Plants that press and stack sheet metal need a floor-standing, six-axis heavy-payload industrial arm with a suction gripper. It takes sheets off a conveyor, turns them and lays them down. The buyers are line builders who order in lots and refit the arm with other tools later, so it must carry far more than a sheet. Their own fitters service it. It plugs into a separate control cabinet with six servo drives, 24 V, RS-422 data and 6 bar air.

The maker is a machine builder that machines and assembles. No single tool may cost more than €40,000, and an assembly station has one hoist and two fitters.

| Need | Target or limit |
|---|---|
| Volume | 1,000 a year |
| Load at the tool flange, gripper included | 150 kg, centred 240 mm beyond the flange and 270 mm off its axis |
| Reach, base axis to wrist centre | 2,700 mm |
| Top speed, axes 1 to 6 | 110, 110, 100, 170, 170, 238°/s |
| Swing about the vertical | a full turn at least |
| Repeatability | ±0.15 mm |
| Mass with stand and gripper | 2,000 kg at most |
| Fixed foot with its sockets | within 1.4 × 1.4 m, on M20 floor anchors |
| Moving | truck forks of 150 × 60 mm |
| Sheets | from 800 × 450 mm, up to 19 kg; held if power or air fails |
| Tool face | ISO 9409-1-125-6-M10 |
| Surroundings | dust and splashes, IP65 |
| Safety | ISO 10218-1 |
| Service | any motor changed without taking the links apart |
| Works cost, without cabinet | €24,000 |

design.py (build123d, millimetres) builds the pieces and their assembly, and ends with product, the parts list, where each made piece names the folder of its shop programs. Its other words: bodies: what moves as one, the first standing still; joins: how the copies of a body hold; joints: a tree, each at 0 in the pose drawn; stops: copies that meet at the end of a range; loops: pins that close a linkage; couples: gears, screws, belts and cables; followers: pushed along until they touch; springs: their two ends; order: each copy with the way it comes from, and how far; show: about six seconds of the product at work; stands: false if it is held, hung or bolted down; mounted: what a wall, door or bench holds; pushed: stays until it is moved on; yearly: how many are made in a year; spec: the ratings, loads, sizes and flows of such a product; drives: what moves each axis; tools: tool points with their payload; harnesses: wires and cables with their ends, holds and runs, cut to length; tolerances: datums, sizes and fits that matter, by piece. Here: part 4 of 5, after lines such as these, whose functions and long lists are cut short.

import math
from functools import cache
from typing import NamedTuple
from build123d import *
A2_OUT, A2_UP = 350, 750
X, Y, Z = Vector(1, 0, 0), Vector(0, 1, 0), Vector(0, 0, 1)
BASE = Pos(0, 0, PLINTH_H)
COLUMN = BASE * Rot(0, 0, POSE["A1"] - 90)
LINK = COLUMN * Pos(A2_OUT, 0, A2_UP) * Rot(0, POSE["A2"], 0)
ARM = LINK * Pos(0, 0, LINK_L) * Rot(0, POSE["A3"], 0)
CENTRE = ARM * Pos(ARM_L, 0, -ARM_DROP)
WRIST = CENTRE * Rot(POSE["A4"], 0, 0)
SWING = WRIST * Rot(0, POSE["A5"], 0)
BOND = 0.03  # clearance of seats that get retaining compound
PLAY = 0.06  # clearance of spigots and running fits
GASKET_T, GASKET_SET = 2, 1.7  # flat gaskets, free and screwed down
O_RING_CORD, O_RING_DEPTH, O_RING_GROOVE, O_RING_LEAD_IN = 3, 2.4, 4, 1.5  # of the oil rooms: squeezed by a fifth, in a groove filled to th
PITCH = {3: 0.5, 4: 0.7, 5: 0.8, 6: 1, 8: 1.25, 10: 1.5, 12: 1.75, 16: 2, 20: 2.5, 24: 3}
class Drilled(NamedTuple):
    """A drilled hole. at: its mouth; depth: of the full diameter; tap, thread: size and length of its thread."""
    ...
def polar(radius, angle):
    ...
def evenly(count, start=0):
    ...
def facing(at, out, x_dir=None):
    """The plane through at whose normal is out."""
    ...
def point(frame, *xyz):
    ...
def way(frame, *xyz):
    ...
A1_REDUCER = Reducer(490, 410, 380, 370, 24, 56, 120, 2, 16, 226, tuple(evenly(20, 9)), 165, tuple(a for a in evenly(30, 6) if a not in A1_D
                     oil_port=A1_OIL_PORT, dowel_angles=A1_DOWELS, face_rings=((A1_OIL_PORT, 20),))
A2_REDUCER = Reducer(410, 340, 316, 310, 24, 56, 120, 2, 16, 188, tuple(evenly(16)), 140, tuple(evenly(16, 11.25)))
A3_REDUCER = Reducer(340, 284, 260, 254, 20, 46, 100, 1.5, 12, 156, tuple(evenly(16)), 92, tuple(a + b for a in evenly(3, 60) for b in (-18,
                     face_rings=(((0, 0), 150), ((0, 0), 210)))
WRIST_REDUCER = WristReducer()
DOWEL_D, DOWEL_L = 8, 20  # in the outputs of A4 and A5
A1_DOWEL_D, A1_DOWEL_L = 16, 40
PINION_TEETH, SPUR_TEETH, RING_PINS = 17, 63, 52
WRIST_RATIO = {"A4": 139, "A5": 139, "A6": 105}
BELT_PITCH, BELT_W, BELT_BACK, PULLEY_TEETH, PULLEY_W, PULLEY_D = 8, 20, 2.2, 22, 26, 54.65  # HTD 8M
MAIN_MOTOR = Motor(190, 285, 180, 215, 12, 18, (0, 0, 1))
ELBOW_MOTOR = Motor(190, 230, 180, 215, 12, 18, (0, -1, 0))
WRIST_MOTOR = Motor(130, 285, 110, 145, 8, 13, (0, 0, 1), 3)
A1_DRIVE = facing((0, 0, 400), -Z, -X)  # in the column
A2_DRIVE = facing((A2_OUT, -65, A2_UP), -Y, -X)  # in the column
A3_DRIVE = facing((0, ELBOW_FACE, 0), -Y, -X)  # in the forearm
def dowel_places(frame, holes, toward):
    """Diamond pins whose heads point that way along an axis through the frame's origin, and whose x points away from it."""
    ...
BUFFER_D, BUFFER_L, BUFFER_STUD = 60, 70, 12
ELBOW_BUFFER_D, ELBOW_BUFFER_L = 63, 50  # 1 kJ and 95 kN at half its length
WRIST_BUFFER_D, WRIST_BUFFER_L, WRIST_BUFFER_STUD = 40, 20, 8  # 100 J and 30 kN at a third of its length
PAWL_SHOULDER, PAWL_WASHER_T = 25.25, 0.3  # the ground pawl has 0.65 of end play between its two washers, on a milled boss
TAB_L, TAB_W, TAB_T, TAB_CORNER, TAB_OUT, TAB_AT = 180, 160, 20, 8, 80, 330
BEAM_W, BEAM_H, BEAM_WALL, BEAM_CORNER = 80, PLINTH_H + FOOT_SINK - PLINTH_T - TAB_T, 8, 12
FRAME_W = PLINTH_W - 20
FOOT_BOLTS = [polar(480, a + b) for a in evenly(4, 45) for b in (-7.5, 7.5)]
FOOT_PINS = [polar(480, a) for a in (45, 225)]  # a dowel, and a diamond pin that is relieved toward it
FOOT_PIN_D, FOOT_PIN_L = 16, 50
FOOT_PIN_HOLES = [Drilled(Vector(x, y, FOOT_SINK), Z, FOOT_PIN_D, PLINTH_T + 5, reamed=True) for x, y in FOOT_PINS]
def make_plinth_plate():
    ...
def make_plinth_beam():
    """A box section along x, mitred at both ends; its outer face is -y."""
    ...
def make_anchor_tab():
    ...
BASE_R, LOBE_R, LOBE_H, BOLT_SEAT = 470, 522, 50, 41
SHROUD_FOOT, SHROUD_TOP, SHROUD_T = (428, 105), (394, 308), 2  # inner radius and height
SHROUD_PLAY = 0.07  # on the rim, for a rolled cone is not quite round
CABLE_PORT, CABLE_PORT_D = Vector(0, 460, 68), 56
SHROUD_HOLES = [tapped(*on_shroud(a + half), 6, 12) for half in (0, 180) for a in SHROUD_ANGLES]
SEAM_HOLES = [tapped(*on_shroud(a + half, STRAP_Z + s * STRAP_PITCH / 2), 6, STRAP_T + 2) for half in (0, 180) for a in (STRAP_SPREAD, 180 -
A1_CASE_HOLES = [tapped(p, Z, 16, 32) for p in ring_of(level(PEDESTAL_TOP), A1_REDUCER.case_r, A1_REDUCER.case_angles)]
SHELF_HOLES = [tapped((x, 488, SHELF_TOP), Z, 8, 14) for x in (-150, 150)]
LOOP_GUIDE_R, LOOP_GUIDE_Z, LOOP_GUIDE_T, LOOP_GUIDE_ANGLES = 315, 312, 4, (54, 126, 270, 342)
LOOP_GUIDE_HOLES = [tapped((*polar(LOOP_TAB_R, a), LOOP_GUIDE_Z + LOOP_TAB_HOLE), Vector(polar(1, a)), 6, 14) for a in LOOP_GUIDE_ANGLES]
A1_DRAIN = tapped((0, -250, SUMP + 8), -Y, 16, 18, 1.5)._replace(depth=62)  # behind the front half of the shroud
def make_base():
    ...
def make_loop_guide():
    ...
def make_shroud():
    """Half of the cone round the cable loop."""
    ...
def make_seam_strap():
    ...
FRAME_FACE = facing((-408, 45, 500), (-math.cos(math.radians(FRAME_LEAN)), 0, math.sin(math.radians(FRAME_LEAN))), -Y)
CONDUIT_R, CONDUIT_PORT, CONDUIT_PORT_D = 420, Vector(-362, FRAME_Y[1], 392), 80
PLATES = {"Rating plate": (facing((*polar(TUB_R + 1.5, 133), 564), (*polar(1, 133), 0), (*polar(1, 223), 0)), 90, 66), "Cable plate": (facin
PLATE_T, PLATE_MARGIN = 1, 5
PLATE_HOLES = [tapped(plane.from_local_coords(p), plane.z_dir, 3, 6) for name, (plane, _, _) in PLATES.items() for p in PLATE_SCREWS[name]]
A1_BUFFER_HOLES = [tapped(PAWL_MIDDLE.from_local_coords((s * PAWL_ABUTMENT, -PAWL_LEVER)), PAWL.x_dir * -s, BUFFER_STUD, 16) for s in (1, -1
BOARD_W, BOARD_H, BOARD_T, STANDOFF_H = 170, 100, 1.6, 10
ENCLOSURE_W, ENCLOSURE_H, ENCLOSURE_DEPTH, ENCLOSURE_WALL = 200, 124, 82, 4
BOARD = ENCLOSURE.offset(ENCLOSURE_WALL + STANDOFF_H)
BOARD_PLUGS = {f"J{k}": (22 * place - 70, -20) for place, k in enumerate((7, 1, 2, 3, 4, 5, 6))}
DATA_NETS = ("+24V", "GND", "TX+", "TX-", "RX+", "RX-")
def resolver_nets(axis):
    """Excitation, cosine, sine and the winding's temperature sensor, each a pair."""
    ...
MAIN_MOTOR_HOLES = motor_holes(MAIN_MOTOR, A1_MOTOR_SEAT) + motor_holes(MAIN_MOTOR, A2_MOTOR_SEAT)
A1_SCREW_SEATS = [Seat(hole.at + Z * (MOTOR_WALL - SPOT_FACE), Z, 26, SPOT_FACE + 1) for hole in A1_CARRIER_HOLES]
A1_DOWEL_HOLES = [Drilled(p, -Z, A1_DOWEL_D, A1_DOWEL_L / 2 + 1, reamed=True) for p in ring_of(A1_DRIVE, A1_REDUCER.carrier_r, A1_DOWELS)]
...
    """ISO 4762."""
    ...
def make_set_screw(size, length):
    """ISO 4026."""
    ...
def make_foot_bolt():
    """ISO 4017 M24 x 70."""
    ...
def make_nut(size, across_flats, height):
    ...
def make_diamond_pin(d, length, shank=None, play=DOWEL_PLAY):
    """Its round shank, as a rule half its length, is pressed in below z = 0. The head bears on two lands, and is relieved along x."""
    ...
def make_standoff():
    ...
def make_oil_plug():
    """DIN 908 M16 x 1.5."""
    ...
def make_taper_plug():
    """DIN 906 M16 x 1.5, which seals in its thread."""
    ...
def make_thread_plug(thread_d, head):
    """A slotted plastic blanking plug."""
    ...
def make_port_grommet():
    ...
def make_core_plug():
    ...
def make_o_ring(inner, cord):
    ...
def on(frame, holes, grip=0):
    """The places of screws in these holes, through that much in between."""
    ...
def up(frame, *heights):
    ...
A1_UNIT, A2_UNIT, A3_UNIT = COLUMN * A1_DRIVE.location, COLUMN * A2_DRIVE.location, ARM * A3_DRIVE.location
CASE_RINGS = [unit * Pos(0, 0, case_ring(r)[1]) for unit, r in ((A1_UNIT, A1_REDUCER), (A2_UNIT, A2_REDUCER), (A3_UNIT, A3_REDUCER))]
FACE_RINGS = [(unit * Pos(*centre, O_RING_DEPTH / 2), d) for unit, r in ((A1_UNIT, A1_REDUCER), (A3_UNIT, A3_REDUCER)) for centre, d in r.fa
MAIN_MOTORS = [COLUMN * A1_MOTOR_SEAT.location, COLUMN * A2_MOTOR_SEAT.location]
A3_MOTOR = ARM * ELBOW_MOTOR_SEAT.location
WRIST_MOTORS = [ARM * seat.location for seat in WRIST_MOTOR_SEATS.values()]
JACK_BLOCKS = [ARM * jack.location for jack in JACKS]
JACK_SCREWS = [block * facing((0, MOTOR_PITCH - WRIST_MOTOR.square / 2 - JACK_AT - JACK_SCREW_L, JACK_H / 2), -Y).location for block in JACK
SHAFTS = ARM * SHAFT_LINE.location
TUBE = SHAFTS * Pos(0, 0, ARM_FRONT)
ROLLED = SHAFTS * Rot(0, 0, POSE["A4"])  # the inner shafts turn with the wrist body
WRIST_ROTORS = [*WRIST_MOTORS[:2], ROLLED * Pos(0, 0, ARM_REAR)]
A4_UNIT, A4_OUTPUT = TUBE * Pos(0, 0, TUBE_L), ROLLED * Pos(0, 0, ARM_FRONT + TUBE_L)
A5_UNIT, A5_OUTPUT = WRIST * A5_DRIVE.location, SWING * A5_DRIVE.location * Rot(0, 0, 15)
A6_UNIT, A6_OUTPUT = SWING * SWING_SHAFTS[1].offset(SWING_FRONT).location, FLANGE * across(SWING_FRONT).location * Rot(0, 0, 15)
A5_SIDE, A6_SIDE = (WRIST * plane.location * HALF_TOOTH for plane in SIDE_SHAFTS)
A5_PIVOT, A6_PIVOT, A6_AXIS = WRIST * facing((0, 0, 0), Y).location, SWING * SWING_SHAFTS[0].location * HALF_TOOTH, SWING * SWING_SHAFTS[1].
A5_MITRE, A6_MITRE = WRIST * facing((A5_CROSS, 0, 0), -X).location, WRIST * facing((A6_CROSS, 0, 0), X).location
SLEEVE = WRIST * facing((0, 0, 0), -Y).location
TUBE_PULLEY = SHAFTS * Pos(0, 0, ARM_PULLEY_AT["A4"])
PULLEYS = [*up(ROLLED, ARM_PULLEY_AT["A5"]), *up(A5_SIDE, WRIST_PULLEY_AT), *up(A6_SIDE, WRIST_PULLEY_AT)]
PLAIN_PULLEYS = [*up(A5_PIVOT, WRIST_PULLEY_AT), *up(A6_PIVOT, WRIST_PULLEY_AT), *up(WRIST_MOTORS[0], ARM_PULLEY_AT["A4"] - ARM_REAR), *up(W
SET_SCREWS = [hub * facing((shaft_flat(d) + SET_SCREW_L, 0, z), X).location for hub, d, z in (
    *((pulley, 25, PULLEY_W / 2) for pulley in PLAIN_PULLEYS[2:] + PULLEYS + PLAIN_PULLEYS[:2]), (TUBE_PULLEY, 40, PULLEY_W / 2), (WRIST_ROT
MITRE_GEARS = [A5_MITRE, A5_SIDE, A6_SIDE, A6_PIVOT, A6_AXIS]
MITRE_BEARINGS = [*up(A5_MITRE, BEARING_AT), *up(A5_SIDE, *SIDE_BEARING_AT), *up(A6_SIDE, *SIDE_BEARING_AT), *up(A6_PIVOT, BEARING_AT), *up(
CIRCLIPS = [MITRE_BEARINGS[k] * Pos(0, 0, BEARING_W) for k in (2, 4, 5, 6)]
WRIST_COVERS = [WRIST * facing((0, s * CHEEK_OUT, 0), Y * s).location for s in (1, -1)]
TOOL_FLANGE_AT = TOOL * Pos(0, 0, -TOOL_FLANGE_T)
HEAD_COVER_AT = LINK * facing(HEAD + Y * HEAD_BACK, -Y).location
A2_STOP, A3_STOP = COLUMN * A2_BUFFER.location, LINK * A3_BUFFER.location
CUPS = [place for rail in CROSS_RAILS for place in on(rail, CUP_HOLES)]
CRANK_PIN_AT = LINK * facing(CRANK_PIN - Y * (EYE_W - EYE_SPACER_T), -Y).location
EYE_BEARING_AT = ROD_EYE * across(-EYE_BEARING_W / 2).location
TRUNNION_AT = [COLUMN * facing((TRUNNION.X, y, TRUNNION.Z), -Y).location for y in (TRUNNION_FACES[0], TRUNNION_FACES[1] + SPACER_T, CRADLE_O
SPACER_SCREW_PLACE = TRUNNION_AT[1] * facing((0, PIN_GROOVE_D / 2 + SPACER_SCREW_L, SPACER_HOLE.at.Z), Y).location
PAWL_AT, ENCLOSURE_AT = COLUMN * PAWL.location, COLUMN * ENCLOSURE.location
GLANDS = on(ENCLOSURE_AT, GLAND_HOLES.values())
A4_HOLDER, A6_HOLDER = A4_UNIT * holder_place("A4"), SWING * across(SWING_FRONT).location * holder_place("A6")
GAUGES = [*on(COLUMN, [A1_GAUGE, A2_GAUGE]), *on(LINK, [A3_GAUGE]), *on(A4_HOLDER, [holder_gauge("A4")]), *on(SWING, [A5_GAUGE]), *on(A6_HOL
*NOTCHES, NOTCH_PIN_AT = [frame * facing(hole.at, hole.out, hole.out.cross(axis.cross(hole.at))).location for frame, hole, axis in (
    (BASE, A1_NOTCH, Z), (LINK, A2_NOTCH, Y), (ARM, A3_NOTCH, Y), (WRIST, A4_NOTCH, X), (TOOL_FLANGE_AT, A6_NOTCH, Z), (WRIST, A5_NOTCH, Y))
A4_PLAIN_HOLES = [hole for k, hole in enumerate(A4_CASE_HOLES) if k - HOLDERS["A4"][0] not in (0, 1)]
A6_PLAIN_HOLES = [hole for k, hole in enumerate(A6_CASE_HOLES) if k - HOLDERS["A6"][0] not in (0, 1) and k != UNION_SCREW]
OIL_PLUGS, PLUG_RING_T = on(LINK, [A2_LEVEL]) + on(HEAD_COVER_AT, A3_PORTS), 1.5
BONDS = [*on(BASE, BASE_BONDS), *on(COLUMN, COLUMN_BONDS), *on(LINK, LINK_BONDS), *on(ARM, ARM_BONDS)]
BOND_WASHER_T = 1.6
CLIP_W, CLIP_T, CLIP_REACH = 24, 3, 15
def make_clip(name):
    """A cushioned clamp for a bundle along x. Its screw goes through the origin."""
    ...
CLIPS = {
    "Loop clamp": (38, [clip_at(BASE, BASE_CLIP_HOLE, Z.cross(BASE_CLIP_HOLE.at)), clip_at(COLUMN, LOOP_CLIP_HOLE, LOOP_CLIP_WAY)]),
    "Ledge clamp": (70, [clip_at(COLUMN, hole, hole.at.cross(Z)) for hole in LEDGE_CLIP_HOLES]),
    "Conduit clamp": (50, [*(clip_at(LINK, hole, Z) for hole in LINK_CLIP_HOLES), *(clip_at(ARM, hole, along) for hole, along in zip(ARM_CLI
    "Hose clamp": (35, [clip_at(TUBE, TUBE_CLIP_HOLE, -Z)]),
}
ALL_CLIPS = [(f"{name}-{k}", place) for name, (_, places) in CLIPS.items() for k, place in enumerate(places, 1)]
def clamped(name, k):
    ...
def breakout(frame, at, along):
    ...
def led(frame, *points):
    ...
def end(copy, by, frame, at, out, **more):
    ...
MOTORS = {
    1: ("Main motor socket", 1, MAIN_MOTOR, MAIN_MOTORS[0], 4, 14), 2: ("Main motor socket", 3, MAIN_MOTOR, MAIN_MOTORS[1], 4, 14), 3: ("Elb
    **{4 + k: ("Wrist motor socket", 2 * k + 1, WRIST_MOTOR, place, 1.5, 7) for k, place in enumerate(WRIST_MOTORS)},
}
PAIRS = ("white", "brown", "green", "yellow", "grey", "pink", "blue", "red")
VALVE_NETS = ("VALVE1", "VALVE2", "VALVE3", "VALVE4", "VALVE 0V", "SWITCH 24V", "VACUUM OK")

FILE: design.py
def motor_cables(axis, mm2, amps):
    """The cores stand in the order of the M23 power insert, 5 + PE, whose third contact is the earth."""
    cores = [("U", "black", amps), ("V", "brown", amps), ("PE", "green-yellow", 0), ("BRAKE+", "red 1 mm2", 1), ("BRAKE-", "blue 1 mm2", 1), ("W", "grey", amps)]
    return [
        {"kind": f"6x{mm2} screened robot cable", "d": {4: 13, 1.5: 9.6}[mm2], "from": "X30", "to": f"XM{axis}",
         "cores": [[net if net == "PE" else f"A{axis} {net}", str(6 * axis - 6 + pin), str(pin), colour, load] for pin, (net, colour, load) in enumerate(cores, 1)]},
        {"kind": "8x0.14 screened twisted-pair robot cable", "d": SIGNAL_CABLE_D, "from": f"J{axis}", "to": f"XP{axis}",
         "cores": [[net, str(pin), str(pin), colour, 0.05] for pin, (net, colour) in enumerate(zip(resolver_nets(axis), PAIRS), 1)]},
    ]


HOSE_RESERVE = [(-280, 125, 105), (-80, 130, 165), (140, 115, 185), (330, 95, 115), (370, 100, -30)]  # for a full turn of A4
LOOP_R, LOOP_TOP_R = 370, 300
A1_LOOP = [(*polar(LOOP_R, a), 55) for a in (0, -38, -77, -115)]
A1_LOOP += [(*polar(LOOP_R + (LOOP_TOP_R - LOOP_R) * k / 4, a), z) for k, (a, z) in enumerate(((-145, 53), (-159, 88), (-165, 173), (-159, 258), (-145, 293)))]
EARTH_LEAD = "10 mm2 green-yellow flex"
# The lugs under the bonding screws: each one's name, its casting and frame, and the way its lead leaves
EARTH_LUGS = [
    ("base in", "Base-1", BASE, (*polar(1, 50), 0)), ("base out", "Base-1", BASE, (*polar(1, -55), 0)), ("column in", "Column-1", COLUMN, (-1, -1, 0)), ("column out", "Column-1", COLUMN, (-0.2, -1, 0)),
    ("link in", "Link arm-1", LINK, -Z), ("link out", "Link arm-1", LINK, Z), ("arm in", "Forearm-1", ARM, Y),
]
STUD_INSIDE = BOX * EARTH_STUD.offset(-BOX_T).location

# Rails, all from the cabinet: six drives, 400 V, up to 14 A each and 35 A while speeding up, and the brakes' 24 V, 6 A, at X30; the board's 24 V, 0.5 A, and its RS-422 line at X31;
# the valves' four 24 V outputs and the vacuum switch's supply and input, also at X31; air at 6 bar. The cabinet's stop circuit cuts the drives and the brake rail, and the brakes close.
# Motor and brake of axis n: drive n, from X30 to XMn. Its resolver and temperature sensor: the resolver board, from Jn to XPn, in twisted pairs;
# the enclosure's EMC glands earth the screens all round.
# Protective bonding: a lead goes from the earth stud to the frame of X30, and one to the base; from there one crosses each main axis, from casting to casting.
HARNESSES = [
    {
        "name": "Arm", "after": "Hose clamp-1",
        "ends": {
            "X30": end("Motor cable socket-1", "heavy-duty 36", BOX * POWER_SOCKET.location, (0, 0, -16), -Z, row=Z, amps=40),
            "X31": end("Data socket-1", "solder", BOX * DATA_SOCKET.location, (0, 0, -12), -Z, pitch=1.2),
            "air in": end("Air inlet-1", "fitting", BOX * AIR_SOCKET.location, (0, 0, -12), -Z),
            **{ref: {"board": "Resolver board-1", "ref": ref, "keyed": "each behind its own gland", "fitted_in_place": True} for ref in BOARD_PLUGS},
            **{f"{kind}{axis}": end(f"{name}-{first + k}", f"M23 {pins}", place * motor_sockets(motor)[k], (SOCKET_NOSE, 0, SOCKET_STAND), X, keyed="coded inserts")
               for axis, (name, first, motor, place, _, _) in MOTORS.items() for k, (kind, pins) in enumerate((("XM", 6), ("XP", 12)))},
            "valves": end("Valve unit-1", "M12 8", VALVES, (-48, -55, 22), -Y),
            "valve air": end("Valve unit-1", "fitting", VALVES, (-20, -55, 30), -Y),
            "stud": end("Earth screw-1", "ring M8", STUD_INSIDE, (0, 0, 0), X),
            **{name: {"on": f"Bonding screw-{k}", "by": "ring M6", "at": point(BONDS[k - 1]), "out": way(frame, *out).normalized()} for k, (name, _, frame, out) in enumerate(EARTH_LUGS, 1)},
        },
        "holds": {
            "box": breakout(BASE, CABLE_PORT + (-3, 5, 10), (-0.15, 1, 0.35)),
            "base": clamped("Loop clamp", 1), "column": clamped("Loop clamp", 2),
            "junction": breakout(COLUMN, (-345, -35, 385), Z), "port": breakout(COLUMN, CONDUIT_PORT - Y * 8, (0.3, 1, -0.1)),
            "well": breakout(COLUMN, (-275, 20, 478), (1, 0.4, 0.1)), "recess": breakout(COLUMN, (205, 50, 605), (1, -0.4, 1.6)),
            **{f"gland {k}": {"by": f"Cable gland-{k}", **breakout(gland, (0, 0, 8), Z)} for k, gland in enumerate(GLANDS, 1)},
            **{f"ledge {k}": clamped("Ledge clamp", k) for k in (1, 2, 3)},
            **{name: clamped("Conduit clamp", k) for k, name in enumerate(("link 1", "link 2", "arm 1", "arm 2"), 1)},
            "arm side": breakout(ARM, (252, 66, 145), (-0.7, 0.7, 0.3)), "arm top": breakout(ARM, (150, 95, 175), (-1, 0, 0.25)), "arm rear": breakout(ARM, (-285, 115, 50), (-0.15, 0, -1)),
        },
        "runs": [
            ["X30", 109, "box"], ["X31", 240, "box"], ["air in", 205, "box"],
            {"via": ["box", 452, *led(BASE, (20, 355, 64), (140, 280, 48)), "base"], "cover": "braid"},
            {"via": ["base", 1720, *led(BASE, *A1_LOOP), "column"], "cover": "sleeve"},
            {"via": ["column", 430, *led(COLUMN, (-320, 160, 282), (-348, 15, 290)), "junction"], "cover": "braid"},
            *(["junction", length, f"gland {k}", 69, ref] for k, (ref, length) in enumerate(zip(BOARD_PLUGS, (215, 195, 180, 165, 155, 145, 140)), 1)),
            {"via": ["junction", 132, "well", 620, *led(COLUMN, (-130, 140, 480), (20, 185, 490), (150, 110, 545)), "recess"], "cover": "braid"},
            ["well", 235, "XM1"], ["well", 220, "XP1"], ["recess", 222, "XM2"], ["recess", 180, "XP2"],
            {"via": ["junction", 290, *led(COLUMN, (-392, 40, 440)), "port"], "cover": "ties"},
            {"via": ["port", 390, *led(COLUMN, (*polar(CONDUIT_R + 12, 128), 378)), "ledge 1", 440, *led(COLUMN, (*polar(CONDUIT_R, 70), 372)), "ledge 2", 403, *led(COLUMN, (*polar(CONDUIT_R, 12), 372)), "ledge 3"],
             "cover": "conduit 53"},
            {"via": ["ledge 3", 1120, *led(COLUMN, (375, -370, 420), (370, -480, 620)), *led(LINK, (110, -460, 150)), "link 1", 278, "link 2",
                     1100, *led(LINK, (70, -450, 1000), (90, -500, 1230)), *led(ARM, (260, -340, 100)), "arm 1", 108, "arm side", 114, "arm top", 248, "arm 2"], "cover": "conduit 37"},
            ["arm side", 140, "valves"], ["arm side", 150, "valve air"], ["arm top", 360, "XM3"], ["arm top", 380, "XP3"],
            ["arm 2", 348, *led(ARM, (-250, 100, 165)), "XM4"], ["arm 2", 335, *led(ARM, (-250, 100, 165)), "XP4"],
            {"via": ["arm 2", 285, "arm rear"], "cover": "braid"}, ["arm rear", 330, "XM5"], ["arm rear", 296, "XP5"], ["arm rear", 184, "XM6"], ["arm rear", 158, "XP6"],
            ["stud", 240, "box"], ["base", 125, "base in"], ["base", 120, "base out"], ["well", 120, "column in"], ["well", 170, "column out"],
            ["link 1", 81, "link in"], ["link 2", 88, "link out"], ["arm rear", 74, "arm in"],
        ],
        "wires": [["PE", f"{start}.1", f"{finish}.1", EARTH_LEAD] for start, finish in (("stud", "base in"), ("base out", "column in"), ("column out", "link in"), ("link out", "arm in"))],
        "cables": [
            *(cable for axis, (*_, mm2, amps) in MOTORS.items() for cable in motor_cables(axis, mm2, amps)),
            {"kind": "6x0.25 screened twisted-pair robot cable", "d": SIGNAL_CABLE_D, "from": "X31", "to": "J7", "cores": [[net, str(pin), str(pin), colour, 0.5 if pin < 3 else 0.02] for pin, (net, colour) in enumerate(zip(DATA_NETS, PAIRS), 1)]},
            {"kind": "7x0.25 robot cable", "from": "X31", "to": "valves", "cores": [[net, str(6 + pin), str(pin), colour, 0.2] for pin, (net, colour) in enumerate(zip(VALVE_NETS, PAIRS), 1)]},
            {"kind": "PU hose 8x6", "d": 8, "from": "air in", "to": "valve air"},
        ],
    },
    {
        "name": "Socket earth", "after": "Hose clamp-1",
        "ends": {"stud": end("Earth screw-1", "ring M8", STUD_INSIDE, (0, 0, 0), -Y), "frame": end("Motor cable socket-1", "ferrule", BOX * POWER_SOCKET.location, (-17, -46, -10), -X)},
        "runs": [["stud", 140, "frame"]],
        "wires": [["PE", "stud.1", "frame.1", "6 mm2 green-yellow flex"]],
    },
    {
        "name": "Tool hose",
        "ends": {"ejector": end("Valve unit-1", "fitting", VALVES, (62, 20, 22), X), "gripper": end("Hose fitting-1", "fitting", UNION, UNION_PORT.at + X * 24, X)},
        "holds": {"tube": clamped("Hose clamp", 1)},
        "runs": [{"via": ["ejector", 366, "tube", 1380, *led(CENTRE, *HOSE_RESERVE), "gripper"], "cover": "conduit 26"}],
        "cables": [{"kind": "PU hose 12x9", "d": 12, "from": "ejector", "to": "gripper"}],
    },
]

if __name__ == "__main__":
    socket, main_pinion = make_motor_socket(), make_pinion(MAIN_PINION, A1_REDUCER.module)
    wrist_case, wrist_carrier, wrist_input = make_wrist_case(), make_wrist_carrier(True), make_wrist_input()

    def copies(piece, places):
        return [place * piece for place in places]

    assembly = Compound(children=[
        BASE * make_plinth_plate(),  # Plinth plate-1
        *copies(make_plinth_beam(), [Rot(0, 0, a) * Pos(0, (BEAM_W - FRAME_W) / 2, TAB_T + BEAM_H / 2) for a in evenly(4)]),  # Plinth beam
        *copies(make_anchor_tab(), [Rot(0, 0, a) * Pos(FRAME_W / 2, y) for a in evenly(4, -90) for y in (-TAB_AT, TAB_AT)]),  # Anchor tab
        BASE * Pos(*FOOT_PINS[0], -20) * make_turned(Turned(0, [(FOOT_PIN_D, FOOT_PIN_L)])),  # Base dowel-1
        BASE * facing(FOOT_PIN_HOLES[1].at, Z, FOOT_PINS[1]).location * make_diamond_pin(FOOT_PIN_D, FOOT_PIN_L, play=PLAY),  # Base diamond pin-1
        BASE * Pos(0, 0, LOOP_GUIDE_Z) * make_loop_guide(),  # Loop guide-1
        *copies(make_cap_screw(6, 16), on(BASE, LOOP_GUIDE_HOLES, LOOP_GUIDE_T)),  # Loop guide screw
        BASE * make_base(),  # Base-1
        *copies(make_ring(25, 44, 4), [BASE * Pos(x, y, BOLT_SEAT) for x, y in FOOT_BOLTS]),  # Base washer
        *copies(make_foot_bolt(), [BASE * Pos(x, y, BOLT_SEAT + 4) for x, y in FOOT_BOLTS]),  # Base bolt
        *copies(make_shroud(), [BASE * Rot(0, 0, a) for a in (0, 180)]),  # Shroud
        *copies(make_cap_screw(6, 12), on(BASE, SHROUD_HOLES + SEAM_HOLES, SHROUD_T + SHROUD_PLAY / 2)),  # Shroud screw
        *copies(make_seam_strap(), [BASE * Rot(0, 0, a) for a in (0, 180)]),  # Seam strap
        BASE * facing(CABLE_PORT - Y * 8, -Y).location * make_ring(CABLE_PORT_D - 4, CABLE_PORT_D + 0.6, 50),  # Cable grommet-1
        BOX * make_connector_plate(),  # Connector plate-1
        BOX * make_connector_hood(),  # Connector hood-1
        *copies(make_cap_screw(8, 16), on(BASE, SHELF_HOLES, BOX_T)),  # Connector plate screw
        *copies(make_cap_screw(4, 6), on(BOX, BOX_SIDE_HOLES, HOOD_T)),  # Hood screw
        BOX * POWER_SOCKET.location * make_power_socket(),  # Motor cable socket-1
        *copies(make_cap_screw(4, 8), on(BOX, POWER_HOLES, 4)),  # Socket screw
        BOX * EARTH_STUD.offset(-BOX_T).location * Rot(180, 0, 0) * make_cap_screw(8, 25),  # Earth screw-1
        *copies(make_nut(8, 13, 6.8), up(BOX * EARTH_STUD.location, 0, 6.8)),  # Earth nut
        BOX * DATA_SOCKET.location * make_fitting(20, 12, 27, 23, 26, 0),  # Data socket-1
        BOX * AIR_SOCKET.location * make_fitting(20, 12, 24, 18, 30, 6),  # Air inlet-1
        *copies(make_thread_plug(20, 26), on(BOX, SPARE_PORTS)),  # Port plug
        BASE * A1_DRIVE.location * make_reducer_case(A1_REDUCER),  # A1 reducer case-1
        A1_UNIT * make_reducer_carrier(A1_REDUCER),  # A1 reducer carrier-1
        *copies(make_ring(A1_REDUCER.bearing - 40, A1_REDUCER.bearing, 20), up(A1_UNIT, MAIN_BEARING_AT, A1_REDUCER.length - 20)),  # A1 main bearing
        A1_UNIT * Pos(0, 0, 10) * make_lip_seal(A1_REDUCER.carrier, A1_REDUCER.carrier + 12, 12),  # A1 output seal-1
        *copies(make_crankshaft(A1_REDUCER), [A1_UNIT * p for p in crank_places(A1_REDUCER)]),  # A1 crankshaft
        *copies(make_cap_screw(16, 60), on(BASE, A1_CASE_HOLES, A1_REDUCER.flange_to - A1_REDUCER.flange_from)),  # A1 case screw
        CASE_RINGS[0] * make_case_ring(A1_REDUCER),  # A1 case O-ring-1
        FACE_RINGS[0][0] * make_o_ring(FACE_RINGS[0][1], O_RING_CORD),  # Filler O-ring-1
        *copies(make_diamond_pin(A1_DOWEL_D, A1_DOWEL_L), dowel_places(COLUMN, A1_DOWEL_HOLES, Z)),  # Column dowel
        COLUMN * make_column(),  # Column-1
        *copies(make_cap_screw(16, 55), on(COLUMN, A1_SCREW_SEATS)),  # A1 carrier screw
        *copies(make_thread_plug(16, 24), on(COLUMN, SPARE_HOLES)),  # Thread plug
        COLUMN * PLATES["Rating plate"][0].location * make_blank_plate("Rating plate"),  # Rating plate-1
        COLUMN * PLATES["Cable plate"][0].location * make_blank_plate("Cable plate"),  # Cable plate-1
        *copies(make_cap_screw(3, 6), on(COLUMN, PLATE_HOLES, PLATE_T)),  # Plate screw
        COLUMN * facing(CONDUIT_PORT, Y).location * make_port_grommet(),  # Conduit grommet-1
        *copies(make_motor(MAIN_MOTOR), MAIN_MOTORS),  # Main motor
        *copies(make_stator(MAIN_MOTOR), MAIN_MOTORS),  # Main motor stator
        *copies(make_rotor(MAIN_MOTOR), MAIN_MOTORS),  # Main motor rotor
        *copies(make_brake(MAIN_MOTOR), MAIN_MOTORS),  # Main motor brake
        *copies(make_resolver(MAIN_MOTOR), MAIN_MOTORS),  # Main motor resolver
        *copies(socket, [m * s for m in MAIN_MOTORS for s in motor_sockets(MAIN_MOTOR)]),  # Main motor socket
        *copies(make_cap_screw(12, 35), on(COLUMN, MAIN_MOTOR_HOLES, MAIN_MOTOR.lug) + on(ARM, ELBOW_MOTOR_HOLES, ELBOW_MOTOR.lug)),  # Main motor screw
        *copies(main_pinion, MAIN_MOTORS),  # Main pinion
        *copies(make_lip_seal(PINION_SEAT, 62.3, 7), [A1_UNIT, A2_UNIT, A3_UNIT]),  # Pinion seal
        LINK * Pos(-A2_OUT, 0, -A2_UP) * A2_DRIVE.location * make_reducer_case(A2_REDUCER),  # A2 reducer case-1
        A2_UNIT * make_reducer_carrier(A2_REDUCER),  # A2 reducer carrier-1
        *copies(make_ring(A2_REDUCER.bearing - 40, A2_REDUCER.bearing, 20), up(A2_UNIT, MAIN_BEARING_AT, A2_REDUCER.length - 20)),  # A2 main bearing
        A2_UNIT * Pos(0, 0, 10) * make_lip_seal(A2_REDUCER.carrier, A2_REDUCER.carrier + 12, 12),  # A2 output seal-1
        *copies(make_crankshaft(A2_REDUCER), [A2_UNIT * p for p in crank_places(A2_REDUCER)]),  # A2 crankshaft
        *copies(make_cap_screw(16, 70), on(LINK, A2_CASE_HOLES, A2_REDUCER.flange_to - A2_REDUCER.flange_from)),  # A2 case screw
        CASE_RINGS[1] * make_case_ring(A2_REDUCER),  # A2 case O-ring-1
        *copies(make_cap_screw(16, 55), on(COLUMN, A2_CARRIER_HOLES)),  # A2 carrier screw
        COLUMN * BOARD.location * make_resolver_board(),  # Resolver board-1
        *copies(make_standoff(), on(COLUMN, STANDOFF_HOLES, ENCLOSURE_WALL)),  # Standoff
        ENCLOSURE_AT * make_enclosure(),  # Board enclosure-1
        ENCLOSURE_AT * Pos(0, 0, ENCLOSURE_DEPTH) * make_enclosure_lid(),  # Enclosure lid-1
        *copies(make_cap_screw(4, 12), on(ENCLOSURE_AT, LID_HOLES, ENCLOSURE_WALL)),  # Lid screw
        *copies(make_fitting(12, 5, 14, 13, 20, SIGNAL_CABLE_D), GLANDS),  # Cable gland
        *copies(make_cap_screw(3, 6), on(COLUMN, STANDOFF_HOLES, ENCLOSURE_WALL + STANDOFF_H + BOARD_T)),  # Board screw
        COLUMN * FRAME_FACE.location * make_junction_gasket(),  # Junction gasket-1
        COLUMN * FRAME_FACE.offset(GASKET_SET).location * make_junction_cover(),  # Junction cover-1
        *copies(make_cap_screw(6, 16), on(COLUMN, FRAME_HOLES, GASKET_SET + COVER_GRIP)),  # Junction cover screw
        *copies(make_fork_bracket(), FORKS),  # Fork bracket
        *copies(make_fork_pocket(), [fork * Pos(0, FORK_W / 2 - 4, BRACKET_SPAN[1] + FORK_H / 2) for fork in FORKS]),  # Fork pocket
        *copies(make_cap_screw(20, 40), on(COLUMN, FORK_HOLES, BRACKET_T)),  # Fork screw
        A3_STOP * make_stop_block(),  # A3 stop block-1
        *copies(make_cap_screw(16, 80), on(LINK, A3_BUFFER_HOLES, STOP_GRIP)),  # A3 stop screw
        *copies(make_buffer(BUFFER_D, BUFFER_L, BUFFER_STUD), on(COLUMN, A2_BUFFER_HOLES + A1_BUFFER_HOLES)),  # Buffer
        *copies(make_buffer(ELBOW_BUFFER_D, ELBOW_BUFFER_L, BUFFER_STUD), on(A3_STOP, ELBOW_BUFFER_HOLES)),  # Elbow buffer
        *copies(make_buffer(WRIST_BUFFER_D, WRIST_BUFFER_L, WRIST_BUFFER_STUD), on(SWING, A5_BUFFER_HOLES)),  # Wrist buffer
        PAWL_AT * Pos(0, 0, PAWL_WASHER_T + 0.1) * make_stop_pawl(),  # A1 trailing stop-1
        *copies(make_ring(25, 35, PAWL_WASHER_T), up(PAWL_AT, 0, PAWL_SHOULDER - PAWL_WASHER_T)),  # Stop washer
        PAWL_AT * make_pawl_pivot(),  # Stop pivot-1
        BARREL * make_barrel(BARREL_AF, BARREL_SEAM, BARREL_FRONT, BARREL_CUTS),  # Spring barrel-1
        BARREL * make_barrel(BARREL_HEAD_AF, BARREL_REAR, BARREL_SEAM, BARREL_HEAD_CUTS),  # Trunnion housing-1
        BARREL * Pos(0, 0, BARREL_REAR - END_PLATE_T) * make_barrel_plate(END_PLATE_AF, END_PLATE_T),  # Barrel end plate-1

        BARREL * Pos(0, 0, BARREL_FRONT) * make_barrel_plate(BARREL_AF, FRONT_PLATE_T, FRONT_PLATE_CUTS),  # Barrel front plate-1
        BARREL * Pos(0, 0, BARREL_FRONT) * make_turned(ROD_GUIDE, GUIDE_HOLES),  # Rod guide-1
        *copies(make_cap_screw(6, 30), on(BARREL * Pos(0, 0, BARREL_FRONT), GUIDE_HOLES, FRONT_PLATE_T)),  # Guide screw
        *copies(make_turned(Turned(0, [(BARREL_DOWEL_D, BARREL_DOWEL_L)])), on(BARREL, BARREL_DOWEL_HOLES[::2], -BARREL_DOWEL_L / 2)),  # Barrel dowel
        *copies(make_diamond_pin(BARREL_DOWEL_D, BARREL_DOWEL_L), [BARREL * facing(hole.at, hole.out, Y).location for hole in BARREL_DOWEL_HOLES[1::2]]),  # Barrel diamond pin
        *copies(make_cap_screw(12, 220), [BARREL * Pos(x, y, BARREL_REAR - END_PLATE_T) * Rot(180, 0, 0) for x, y in BARREL_SCREWS]),  # End plate screw
        *copies(make_cap_screw(12, 45), on(BARREL, BARREL_HOLES[4:], FRONT_PLATE_T)),  # Front plate screw
        PISTON_FACE * make_turned(ROD),  # Pull rod-1
        PISTON_FACE * make_turned(PISTON),  # Spring piston-1
        PISTON_FACE * Pos(0, 0, -PISTON_T) * Rot(180, 0, 0) * make_nut(24, 36, 24),  # Piston nut-1
        PISTON_FACE * make_spring("Outer spring"),  # Outer spring-1
        PISTON_FACE * Pos(0, 0, SPRINGS["Middle spring"].step) * make_spring("Middle spring"),  # Middle spring-1
        PISTON_FACE * Pos(0, 0, SPRINGS["Inner spring"].step) * make_spring("Inner spring"),  # Inner spring-1
        BARREL * Pos(0, 0, BARREL_FRONT) * Rot(180, 0, 0) * make_turned(SPRING_SEAT),  # Spring seat-1
        ROD_EYE * make_rod_eye(),  # Rod eye-1
        EYE_BEARING_AT * make_ring(40, EYE_RACE_D, EYE_BEARING_W),  # Eye bearing inner ring-1
        EYE_BEARING_AT * make_outer_ring(EYE_RACE_D, EYE_BEARING_D, EYE_BEARING_W),  # Eye bearing outer ring-1
        EYE_BEARING_AT * Pos(0, 0, EYE_BEARING_W) * make_circlip(EYE_CIRCLIP_D, EYE_CIRCLIP_T),  # Eye circlip-1
        LINK * facing(CRANK_PIN, -Y).location * make_ring(40.2, EYE_RACE_D, EYE_SPACER_T),  # Eye spacer-1
        *copies(make_ring(BUSH_BORE, BUSH_D, ROD_BUSH_L), up(BARREL * Pos(0, 0, BARREL_FRONT), *ROD_BUSHES_AT)),  # Rod bush
        BARREL * Pos(0, 0, BARREL_FRONT + GUIDE_END - SEAL_W) * make_lip_seal(40, WIPER_D + 0.3, SEAL_W),  # Rod wiper-1
        *copies(make_ring(BUSH_BORE, BUSH_D, 30), on(BARREL, BARREL_HEAD_CUTS[2:4], -30)),  # Trunnion bush
        TRUNNION_AT[0] * make_turned(TRUNNION_PIN),  # Trunnion pin-1
        TRUNNION_AT[1] * make_turned(TRUNNION_SPACER, [SPACER_HOLE]),  # Trunnion spacer-1
        SPACER_SCREW_PLACE * make_set_screw(SPACER_SCREW, SPACER_SCREW_L),  # Spacer screw-1
        TRUNNION_AT[2] * make_turned(PIVOT_PIN),  # Pivot pin-1
        CRANK_PIN_AT * make_turned(CRANK_PIN_SHAPE, CRANK_PIN_CUTS),  # Crank pin-1
        CRANK_PIN_AT * Pos(0, 0, PIN_SCREW_SEAT) * make_cap_screw(10, 120),  # Crank pin screw-1
        LINK * make_link_arm(),  # Link arm-1
        *copies(make_core_plug(), [*(LINK * plane.offset(-2).location for plane in CORE_HOLES), BOX * BLIND_PORT.location]),  # Core plug
        HEAD_COVER_AT * make_turned(HEAD_COVER, HEAD_COVER_CUTS),  # Elbow cover-1
        HEAD_COVER_AT * Pos(0, 0, -6) * make_o_ring(O_RING_ROOT - 0.2, O_RING_CORD),  # Elbow cover O-ring-1
        *copies(make_cap_screw(6, 20), on(LINK, HEAD_COVER_HOLES, HEAD_COVER_T)),  # Elbow cover screw
        LINK * Pos(HEAD) * A3_DRIVE.location * make_reducer_case(A3_REDUCER),  # A3 reducer case-1
        A3_UNIT * make_reducer_carrier(A3_REDUCER),  # A3 reducer carrier-1
        *copies(make_ring(A3_REDUCER.bearing - 40, A3_REDUCER.bearing, 20), up(A3_UNIT, MAIN_BEARING_AT, A3_REDUCER.length - 20)),  # A3 main bearing
        A3_UNIT * Pos(0, 0, 10) * make_lip_seal(A3_REDUCER.carrier, A3_REDUCER.carrier + 12, 12),  # A3 output seal-1
        *copies(make_crankshaft(A3_REDUCER), [A3_UNIT * p for p in crank_places(A3_REDUCER)]),  # A3 crankshaft
        *copies(make_cap_screw(12, 55), on(LINK, A3_CASE_HOLES, A3_REDUCER.flange_to - A3_REDUCER.flange_from)),  # A3 case screw
        CASE_RINGS[2] * make_case_ring(A3_REDUCER),  # A3 case O-ring-1
        FACE_RINGS[1][0] * make_o_ring(FACE_RINGS[1][1], O_RING_CORD),  # Inner carrier O-ring-1
        FACE_RINGS[2][0] * make_o_ring(FACE_RINGS[2][1], O_RING_CORD),  # Outer carrier O-ring-1
        *copies(make_cap_screw(12, 130), on(ARM, A3_CARRIER_HOLES, A3_REDUCER.length)),  # A3 carrier screw
        ARM * make_forearm(),  # Forearm-1
        A3_MOTOR * make_motor(ELBOW_MOTOR),  # Elbow motor-1
        A3_MOTOR * make_stator(ELBOW_MOTOR),  # Elbow motor stator-1
        A3_MOTOR * make_rotor(ELBOW_MOTOR),  # Elbow motor rotor-1
        A3_MOTOR * make_brake(ELBOW_MOTOR),  # Elbow motor brake-1
        A3_MOTOR * make_resolver(ELBOW_MOTOR),  # Elbow motor resolver-1
        *copies(socket, [A3_MOTOR * s for s in motor_sockets(ELBOW_MOTOR)]),  # Elbow motor socket
        A3_MOTOR * make_pinion(ELBOW_PINION, A3_REDUCER.module),  # Elbow pinion-1
        *copies(make_motor(WRIST_MOTOR), WRIST_MOTORS),  # Wrist motor
        *copies(make_stator(WRIST_MOTOR), WRIST_MOTORS),  # Wrist motor stator
        *copies(make_rotor(WRIST_MOTOR), WRIST_ROTORS),  # Wrist motor rotor
        *copies(make_brake(WRIST_MOTOR), WRIST_MOTORS),  # Wrist motor brake
        *copies(make_resolver(WRIST_MOTOR), WRIST_MOTORS),  # Wrist motor resolver
        *copies(socket, [m * s for m in WRIST_MOTORS for s in motor_sockets(WRIST_MOTOR)]),  # Wrist motor socket
        *copies(make_cap_screw(8, 30), on(ARM, WRIST_MOTOR_HOLES, WRIST_MOTOR.lug + MOTOR_WASHER_T)),  # Wrist motor screw
        *copies(make_ring(8.4, MOTOR_WASHER_D, MOTOR_WASHER_T), on(ARM, WRIST_MOTOR_HOLES, WRIST_MOTOR.lug)),  # Motor washer
        *copies(make_jack_block(), JACK_BLOCKS),  # Jack block
        *copies(make_cap_screw(5, 25), on(ARM, JACK_HOLES, JACK_H)),  # Jack block screw
        *copies(make_set_screw(6, JACK_SCREW_L), JACK_SCREWS),  # Jack screw
        *copies(make_nut(6, 10, 5.2), [place for block in JACK_BLOCKS for place in on(block, JACK_CUTS[:1])]),  # Jack nut
        *copies(make_splined(MOTOR_STUB), WRIST_ROTORS[:2]),  # Motor stub
        WRIST_ROTORS[2] * make_splined(COUPLING, [COUPLING_HOLE]),  # Coupling sleeve-1
        SHAFTS * Pos(0, 0, ARM_PULLEY_AT["A4"]) * make_long_shaft(A4_SHAFT),  # A4 drive tube-1
        ROLLED * Pos(0, 0, A5_TAIL) * make_long_shaft(A5_SHAFT),  # A5 drive tube-1
        ROLLED * Pos(0, 0, ARM_REAR + COUPLING_FROM) * make_long_shaft(A6_SHAFT),  # A6 drive shaft-1
        TUBE_PULLEY * Pos(0, 0, STEADY_SEAT - STEADY_W) * make_ring(25, 32 - BOND, STEADY_W),  # Tube steady bearing-1
        *copies(make_ring(12, 18 - BOND, STEADY_W), up(SHAFTS, *SHAFT_STEADIES_AT)),  # Shaft steady bearing
        SHAFTS * Pos(0, 0, A5_TAIL) * make_ring(25, 32, TAIL_BEARING_W),  # Tail bearing inner ring-1
        SHAFTS * Pos(0, 0, A5_TAIL) * make_outer_ring(32, 47, TAIL_BEARING_W),  # Tail bearing outer ring-1
        WRIST_MOTORS[2] * make_turned(TAIL_PLATE, TAIL_PLATE_CUTS),  # Tail bearing plate-1
        SHAFTS * Pos(0, 0, BULKHEAD) * make_ring(40, 47, 12),  # Tube bearing inner ring-1
        SHAFTS * Pos(0, 0, BULKHEAD) * make_outer_ring(47, 62, 12),  # Tube bearing outer ring-1
        TUBE_PULLEY * make_pulley(40),  # Tube pulley-1
        *copies(make_pulley(25), PULLEYS),  # Pulley
        *copies(make_pulley(25, flanged=False), PLAIN_PULLEYS),  # Plain pulley
        *copies(make_set_screw(4, SET_SCREW_L), SET_SCREWS),  # Set screw
        *copies(make_tension_roller(), [WRIST * facing(hole.at, hole.out, -X).location for hole in ROLLER_HOLES]),  # Tension roller
        *copies(make_cap_screw(6, 50), on(WRIST, ROLLER_HOLES, ROLLER_GRIP)),  # Roller screw
        *copies(make_belt(MOTOR_PITCH), [SHAFTS * Pos(0, 0, ARM_PULLEY_AT[axis]) * Rot(0, 0, a) for axis, a in (("A4", 90), ("A5", -90))]),  # Motor belt
        A5_PIVOT * Pos(A5_CROSS, 0, WRIST_PULLEY_AT) * make_belt(-A5_CROSS, ROLLER_LIFT[A5_CROSS]),  # A5 belt-1
        SLEEVE * Pos(A6_CROSS, 0, WRIST_PULLEY_AT) * make_belt(-A6_CROSS, ROLLER_LIFT[A6_CROSS]),  # A6 belt-1
        TUBE * make_wrist_tube(),  # Wrist tube-1
        *copies(make_cap_screw(10, 40), on(ARM, JOINT_HOLES, JOINT_T)),  # Wrist tube screw
        A4_UNIT * wrist_case,  # A4 reducer case-1
        A4_OUTPUT * wrist_carrier,  # A4 reducer carrier-1
        A4_UNIT * wrist_input,  # A4 reducer input-1
        A5_UNIT * wrist_case,  # A5 reducer case-1
        A5_OUTPUT * wrist_carrier,  # A5 reducer carrier-1
        A5_UNIT * wrist_input,  # A5 reducer input-1
        A6_UNIT * wrist_case,  # A6 reducer case-1
        A6_OUTPUT * make_wrist_carrier(False),  # A6 reducer carrier-1
        A6_UNIT * wrist_input,  # A6 reducer input-1
        *copies(make_cap_screw(8, 35), on(TUBE, A4_PLAIN_HOLES, WRIST_REDUCER.flange_t)),  # A4 case screw
        *copies(make_cap_screw(8, 35), on(WRIST, A5_CASE_HOLES, WRIST_REDUCER.flange_t)),  # A5 case screw
        *copies(make_cap_screw(8, 35), on(SWING, A6_PLAIN_HOLES, WRIST_REDUCER.flange_t)),  # A6 case screw
        *copies(make_diamond_pin(DOWEL_D, DOWEL_L), dowel_places(WRIST, A4_DOWEL_HOLES, -X) + dowel_places(SWING, A5_DOWEL_HOLES, Y)),  # Carrier dowel
        *copies(make_cap_screw(8, 65), on(WRIST, A4_CARRIER_HOLES, WRIST_REDUCER.length - WRIST_BOLT_SEAT)),  # A4 carrier screw
        *copies(make_cap_screw(8, 65), on(SWING, A5_CARRIER_HOLES, WRIST_REDUCER.length - WRIST_BOLT_SEAT)),  # A5 carrier screw
        WRIST * make_wrist_body(),  # Wrist body-1
        *copies(make_wrist_gasket(), [cover * Pos(0, 0, -GASKET_SET) for cover in WRIST_COVERS]),  # Wrist gasket
        *copies(make_wrist_cover(), WRIST_COVERS),  # Wrist cover
        *copies(make_cap_screw(5, 16), on(WRIST, CHEEK_HOLES, GASKET_SET + WRIST_COVER_LIP)),  # Wrist cover screw
        *copies(make_mitre_gear(25), MITRE_GEARS),  # Mitre gear
        *copies(make_lip_seal(GEAR_HUB, GEAR_ROOM + 0.3, SEAL_W), [gear * Pos(0, 0, SHIM_AT) * Rot(180, 0, 0) for gear in MITRE_GEARS]),  # Hub seal
        A5_MITRE * Pos(0, 0, GEAR_END + SEAL_W) * Rot(180, 0, 0) * make_lip_seal(12, NOSE_SEAL_D + 0.3, SEAL_W),  # A6 shaft seal-1
        *copies(make_ring(SHIM_BORE, BEARING_D - 0.1, SHIM_T), [gear * Pos(0, 0, SHIM_AT) for gear in MITRE_GEARS]),  # Shim
        A6_MITRE * make_mitre_gear(12),  # Small-bore mitre gear-1
        *copies(make_ring(25, 36, BEARING_W), MITRE_BEARINGS),  # Gear bearing inner ring
        *copies(make_outer_ring(36, BEARING_D, BEARING_W), MITRE_BEARINGS),  # Gear bearing outer ring
        *copies(make_circlip(CIRCLIP_D, CIRCLIP_T), CIRCLIPS),  # Circlip
        A6_MITRE * Pos(0, 0, BEARING_AT) * make_ring(12, 17, NOSE_BEARING_W),  # Nose bearing inner ring-1
        A6_MITRE * Pos(0, 0, BEARING_AT) * make_outer_ring(17, NOSE_BEARING_D, NOSE_BEARING_W),  # Nose bearing outer ring-1
        *copies(make_turned(SIDE_SHAFT), [A5_SIDE, A6_SIDE]),  # Side shaft
        A5_PIVOT * make_turned(A5_INPUT_SHAFT),  # A5 input shaft-1
        A6_PIVOT * make_turned(PIVOT_SHAFT),  # Pivot shaft-1
        A6_AXIS * make_turned(A6_INPUT_SHAFT),  # A6 input shaft-1
        SLEEVE * make_turned(PIVOT_SLEEVE, PIVOT_SLEEVE_CUTS),  # Pivot sleeve-1
        *copies(make_cap_screw(6, 25), on(WRIST, SLEEVE_HOLES, SLEEVE_FLANGE - CHEEK_FLOOR)),  # Sleeve screw
        SLEEVE * Pos(0, 0, PIVOT_BEARING_AT) * make_ring(25, 32, 12),  # Pulley bearing inner ring-1
        SLEEVE * Pos(0, 0, PIVOT_BEARING_AT) * make_outer_ring(32, 47, 12),  # Pulley bearing outer ring-1
        SLEEVE * Pos(0, 0, PIVOT_SLEEVE.start) * make_ring(SLEEVE_D, 87, 10),  # Swing bearing inner ring-1
        SLEEVE * Pos(0, 0, PIVOT_SLEEVE.start) * make_outer_ring(87, 100, 10),  # Swing bearing outer ring-1
        SWING * make_swing_housing(),  # Swing housing-1
        TOOL_FLANGE_AT * make_turned(TOOL_FLANGE, TOOL_FLANGE_CUTS),  # Tool flange-1
        *copies(make_cap_screw(8, 25), [TOOL_FLANGE_AT * Pos(p) for p in TOOL_FLANGE_BOLTS]),  # Tool flange screw
        *copies(make_taper_plug(), on(BASE, [A1_DRAIN], -1) + on(COLUMN, [A1_FILLER], -1) + on(WRIST, BODY_PORTS, -1) + on(SWING, SWING_PORTS, -1) + on(LINK, A2_PORTS, -1)),  # Taper plug
        *copies(make_oil_plug(), [plug * Pos(0, 0, PLUG_RING_T) for plug in OIL_PLUGS]),  # Oil plug
        *copies(make_ring(16.2, 20, PLUG_RING_T), OIL_PLUGS),  # Plug washer
        *copies(make_gauge_cartridge(), GAUGES),  # Gauge cartridge
        *copies(make_gauge_notch(NOTCH_PLUG), NOTCHES),  # Gauge notch
        NOTCH_PIN_AT * make_gauge_notch(NOTCH_PIN),  # Notch pin-1
        A4_HOLDER * make_gauge_holder("A4"),  # A4 gauge holder-1
        A6_HOLDER * make_gauge_holder("A6"),  # A6 gauge holder-1
        *copies(make_cap_screw(8, 40), [holder * Pos(x, y, HOLDER_T) for holder in (A4_HOLDER, A6_HOLDER) for x, y in HOLDER_SCREWS]),  # Holder screw
        ARM * VALVE_PAD.location * make_valve_plate(),  # Valve plate-1
        *copies(make_cap_screw(8, 16), on(ARM, VALVE_PAD_HOLES, VALVE_PLATE_T)),  # Valve plate screw
        VALVES * make_valve_unit(),  # Valve unit-1
        *copies(make_cap_screw(5, 12), [VALVES * Pos(x, y, VALVE_FOOT) for x, y in VALVE_SCREWS]),  # Valve screw
        TOOL * make_union_rotor(),  # Union rotor-1
        UNION * make_union_ring(),  # Union ring-1
        *copies(make_cap_screw(8, 40), on(SWING, [A6_CASE_HOLES[UNION_SCREW]], WRIST_REDUCER.flange_t + UNION_ARM_T)),  # Torque arm screw

        ADAPTER * make_adapter(),  # Gripper adapter-1
        TOOL * Pos(TOOL_R, 0, 0) * make_diamond_pin(10, 50, shank=10),  # Tool dowel-1
        *copies(make_cap_screw(10, 55), on(TOOL_FLANGE_AT, TOOL_HOLES, UNION_T + ADAPTER_T)),  # Adapter screw
        *copies(make_o_ring(PORT_RING, PORT_CORD), [*up(ADAPTER, -PORT_GLAND / 2), *up(BEAM, -PORT_GLAND / 2), *(rail * Pos(0, 0, PORT_GLAND / 2) for rail in CROSS_RAILS)]),  # Port O-ring
        BEAM * make_rail(BEAM_L, BEAM_CUTS),  # Gripper beam-1
        *copies(make_rail(CROSS_L, CROSS_CUTS), CROSS_RAILS),  # Gripper rail
        *copies(make_cap_screw(6, 40), [BEAM * Pos(x, y, RAIL_H) for x, y in BEAM_SCREWS] + [rail * Pos(x, y, RAIL_H) for rail in CROSS_RAILS for x, y in RAIL_SCREWS]),  # Rail screw
        *copies(make_turned(Turned(-10, [(10, 0)])), on(BEAM, rail_ends(BEAM_L)) + [place for rail in CROSS_RAILS for place in on(rail, rail_ends(CROSS_L))]),  # Rail plug
        *copies(make_fitting(G14, 9, 17, 14, STEM_L, 6), CUPS),  # Cup stem
        *copies(make_suction_cup(), [cup * Pos(0, 0, STEM_L) for cup in CUPS]),  # Suction cup
        *copies(make_fitting(G14, 9, 19, 18, 24, 8), on(UNION, [UNION_PORT])),  # Hose fitting
        *copies(make_clip("Loop clamp"), CLIPS["Loop clamp"][1]),  # Loop clamp
        *copies(make_clip("Ledge clamp"), CLIPS["Ledge clamp"][1]),  # Ledge clamp
        *copies(make_clip("Conduit clamp"), CLIPS["Conduit clamp"][1]),  # Conduit clamp
        *copies(make_clip("Hose clamp"), CLIPS["Hose clamp"][1]),  # Hose clamp
        *copies(make_cap_screw(8, 16), [place * Pos(0, 0, CLIP_T) for _, place in ALL_CLIPS]),  # Clamp screw
        *copies(make_ring(6.4, 12, BOND_WASHER_T), BONDS),  # Bonding washer
        *copies(make_cap_screw(6, 12), [place * Pos(0, 0, BOND_WASHER_T) for place in BONDS]),  # Bonding screw
    ])


# ---------------------------------------------------------------- the product
ORANGE, BLACK, GREY = "#ee5f14 paint", "#1c1c1e paint", "#aab2b6 paint"


def some(name, *numbers):
    return [f"{name}-{k}" for k in numbers]


def each(name, last, first=1):
    return some(name, *range(first, last + 1))


def thread(male, d, start, end, pitch=0):
    return {"male": male, "d": d, "pitch": pitch or PITCH[d], "from": list(start), "to": list(end)}


def stud(d, length, pitch=0):
    return [thread(True, d, (0, 0, 0), (0, 0, -length), pitch)]


def threads(cuts):
    return [thread(False, c.tap, c.at, c.at - c.out * c.thread, c.pitch) for c in cuts if isinstance(c, Drilled) and c.tap]


def bought(name, material, finish, grams, **more):
    return {"bought": name, "material": material, "finish": finish, "grams": grams, **more}


MADE = {
    "Plinth plate": ("mild steel S235", "#55575a paint"),
    "Plinth beam": ("mild steel S235", "#2b2d2c paint"),
    "Anchor tab": ("mild steel S235", "#2b2d2c paint"),
    "Base": ("ductile iron", ORANGE),
    "Shroud": ("steel DC01", BLACK),
    "Connector plate": ("mild steel S235", "zinc steel"),
    "Connector hood": ("steel DC01", BLACK),
    "Column": ("ductile iron", ORANGE),
    "Main pinion": ("alloy steel 42CrMo4", "steel"),
    "Elbow pinion": ("alloy steel 42CrMo4", "steel"),
    "Resolver board": ("FR4", "green"),
    "Junction gasket": ("rubber NBR", "black rubber"),
    "Junction cover": ("aluminium A356", GREY),
    "Fork bracket": ("structural steel S355", GREY),
    "Fork pocket": ("mild steel S235", GREY),
    "A3 stop block": ("steel C45", "blackened steel"),
    "Spring barrel": ("aluminium 6061-T6", BLACK),
    "Trunnion housing": ("aluminium 6061-T6", BLACK),
    "Barrel end plate": ("mild steel S235", BLACK),
    "Barrel front plate": ("mild steel S235", BLACK),
    "Rod guide": ("mild steel S235", "blackened steel"),
    "Pull rod": ("alloy steel 42CrMo4", "chrome", [thread(True, 24, (0, 0, a), (0, 0, b)) for a, b in ROD_THREADS]),
    "Spring piston": ("steel C45", "steel"),
    "Outer spring": ("spring steel", "blackened steel"),
    "Middle spring": ("spring steel", "blackened steel"),
    "Inner spring": ("spring steel", "blackened steel"),
    "Rod eye": ("steel C45", "blackened steel", threads(EYE_CUTS)),
    "Trunnion pin": ("alloy steel 42CrMo4", "steel"),
    "Trunnion spacer": ("phosphor bronze", "bronze"),
    "Pivot pin": ("alloy steel 42CrMo4", "steel"),
    "Link arm": ("aluminium A356", ORANGE),
    "Elbow cover": ("aluminium 6061-T6", ORANGE),
    "Forearm": ("aluminium A356", ORANGE),
    "Motor stub": ("steel C45", "steel"),
    "Coupling sleeve": ("steel C45", "steel"),
    "A4 drive tube": ("steel C45", "steel"),
    "A5 drive tube": ("steel C45", "steel"),
    "A6 drive shaft": ("steel C45", "steel"),
    "Wrist tube": ("aluminium A356", ORANGE),
    "Wrist body": ("aluminium A356", ORANGE),
    "Wrist gasket": ("rubber NBR", "black rubber"),
    "Wrist cover": ("aluminium A356", ORANGE),
    "Side shaft": ("steel C45", "steel"),
    "A5 input shaft": ("steel C45", "steel"),
    "Pivot shaft": ("steel C45", "steel"),
    "A6 input shaft": ("steel C45", "steel"),
    "Pivot sleeve": ("steel C45", "steel"),
    "Swing housing": ("aluminium A356", ORANGE),
    "Tool flange": ("alloy steel 42CrMo4", "blackened steel"),
    "Valve plate": ("mild steel S235", BLACK),
    "Gripper adapter": ("aluminium 6061-T6", "aluminium"),
    "Gripper beam": ("aluminium 6063-T6", "aluminium"),
    "Gripper rail": ("aluminium 6063-T6", "aluminium"),
    "A1 trailing stop": ("wear steel 450 HB", "blackened steel"),
    "Spring seat": ("steel C45", "steel"),
    "Crank pin": ("alloy steel 42CrMo4", "steel"),
    "A4 gauge holder": ("mild steel S235", "zinc steel"),
    "A6 gauge holder": ("mild steel S235", "zinc steel"),
    "Seam strap": ("mild steel S235", "zinc steel"),
    "Jack block": ("mild steel S235", "blackened steel"),
    "Tail bearing plate": ("steel C45", "steel"),
    "Rating plate": ("aluminium 5052-H32", "aluminium"),
    "Cable plate": ("aluminium 5052-H32", "aluminium"),
    "Loop guide": ("mild steel S235", "zinc steel"),
}
# Class 12.9 on the reducers, 10.9 elsewhere; all go in with thread locker, and are tightened to torque.
# The foundry delivers the light-alloy links in T6, and the reducers' screws grip 2.4 diameters of them: the threads bear 1.7 times the preload
CAP_SCREWS = {
    "Shroud": "M6x12", "Connector plate": "M8x16", "Hood": "M4x6", "Socket": "M4x8", "A1 case": "M16x60", "A1 carrier": "M16x55", "Main motor": "M12x35",
    "A2 case": "M16x70", "A2 carrier": "M16x55", "Board": "M3x6", "Junction cover": "M6x16", "Fork": "M20x40", "A3 stop": "M16x80", "End plate": "M12x220",
    "Front plate": "M12x45", "Elbow cover": "M6x20", "A3 case": "M12x55", "A3 carrier": "M12x130", "Wrist motor": "M8x30", "Wrist tube": "M10x40",
    "A4 case": "M8x35", "A5 case": "M8x35", "A6 case": "M8x35", "A4 carrier": "M8x65", "A5 carrier": "M8x65", "Wrist cover": "M5x16", "Sleeve": "M6x25",
    "Tool flange": "M8x25", "Valve plate": "M8x16", "Valve": "M5x12", "Torque arm": "M8x40", "Adapter": "M10x55", "Rail": "M6x40", "Clamp": "M8x16",
    "Earth": "M8x25", "Crank pin": "M10x120", "Roller": "M6x50", "Holder": "M8x40", "Lid": "M4x12", "Guide": "M6x30", "Jack block": "M5x25", "Bonding": "M6x12", "Plate": "M3x6",
    "Loop guide": "M6x16",
}
BRIGHT, BRIGHT_SCREWS = {"finish": "zinc steel"}, ("Shroud", "Hood", "Socket", "Earth", "Bonding", "Plate", "Junction cover", "Fork", "End plate")


def motor_pieces(name, sold_as, kilograms):
    shares = {"": ("aluminium", BLACK, 240), " stator": ("electrical steel and copper", "copper", 400), " rotor": ("steel", "steel", 210), " brake": ("steel", "blackened steel", 130)}
    return {
        **{name + part: bought(sold_as, material, finish, share * kilograms) for part, (material, finish, share) in shares.items()},
        f"{name} resolver": bought(sold_as, "steel", "steel", 180), f"{name} socket": bought(sold_as, "zinc", "nickel", 70),
    }


def reducer_pieces(axis, r, newton_metres, kilograms):
    sold_as = f"two-stage cycloidal reducer with main bearings, {newton_metres} N m, {RING_PINS} pins, {r.flange} mm"
    holes = [] if r.through_bolts else threads(carrier_holes(r))
    return {
        f"{axis} reducer case": bought(sold_as, "steel", "blackened steel", 290 * kilograms),
        f"{axis} reducer carrier": bought(sold_as, "steel", "steel", 540 * kilograms, threads=holes),
        f"{axis} main bearing": bought(sold_as, "bearing steel", "ground steel", 40 * kilograms),
        f"{axis} crankshaft": bought(sold_as, "steel", "ground steel", round(14 * r.length + 100 * r.module)),
        f"{axis} output seal": bought(sold_as, "rubber", "black rubber", 120),
    }


def wrist_reducer_pieces(axis):
    sold_as = f"coaxial cycloidal reducer with output bearing, 900 N m, {WRIST_RATIO[axis]} to 1, for {axis}"
    return {
        f"{axis} reducer case": bought(sold_as, "steel", ORANGE, 3900),
        f"{axis} reducer carrier": bought(sold_as, "steel", "steel", 4600, threads=threads(A6_CARRIER_HOLES) if axis == "A6" else []),
        f"{axis} reducer input": bought(sold_as, "steel", "ground steel", 700),
    }


def bearing_pieces(name, sold_as, grams):
    return {f"{name} inner ring": bought(sold_as, "bearing steel", "ground steel", round(0.3 * grams)), f"{name} outer ring": bought(sold_as, "bearing steel", "ground steel", round(0.7 * grams))}


def belt_piece(centres, spare_teeth=0):
    length = 2 * centres + (PULLEY_TEETH + spare_teeth) * BELT_PITCH
    return bought(f"timing belt HTD 8M, {BELT_W} wide, endless, {length} long, {length // BELT_PITCH} teeth", "rubber", "black rubber", round(0.11 * length), flexible=True)


CUP = "vacuum suction cup 80 mm, flat, nitrile, on a 45 mm stem with flow check valve, G1/4 male, 170 N"
ROTARY_UNION = "rotary union for vacuum with torque arm, one passage G1/4, ISO 9409-1-125"
SEALED_BOX = "die-cast aluminium enclosure 200 x 124 x 86 with lid gasket, IP66, tapped for seven M12 glands"
PIECES = {
    **{name: {"folder": name.lower().replace(" ", "_"), "material": material, "finish": finish, **({"threads": more[0]} if more else {})} for name, (material, finish, *more) in MADE.items()},
    **{f"{name} screw": {"bought": f"ISO4762 {size}", **(BRIGHT if name in BRIGHT_SCREWS else {})} for name, size in CAP_SCREWS.items()},
    "Set screw": {"bought": f"ISO4026 M4x{SET_SCREW_L}"}, "Spacer screw": {"bought": f"ISO4026 M{SPACER_SCREW}x{SPACER_SCREW_L}"},
    "Jack screw": {"bought": f"ISO4026 M6x{JACK_SCREW_L}"}, "Jack nut": {"bought": "ISO4032 M6"}, "Bonding washer": {"bought": "ISO7089 M6", **BRIGHT},
    "Motor washer": bought("heavy washer DIN 7349 8.4 x 21 x 4, hardened", "steel", "blackened steel", 9),
    "Stop washer": bought("shim ring DIN 988 25 x 35 x 0.3", "spring steel", "steel", 1),
    # Each motor's rated power, its torque and current at standstill, and its top speed
    **motor_pieces("Main motor", "AC servo motor 400 V 6.3 kW, 26 N m, 14 A, 3600 rpm, with 24 V brake and resolver", 26),
    **motor_pieces("Elbow motor", "AC servo motor 400 V 5.2 kW, 23 N m, 12 A, 3300 rpm, with 24 V brake and resolver", 22),
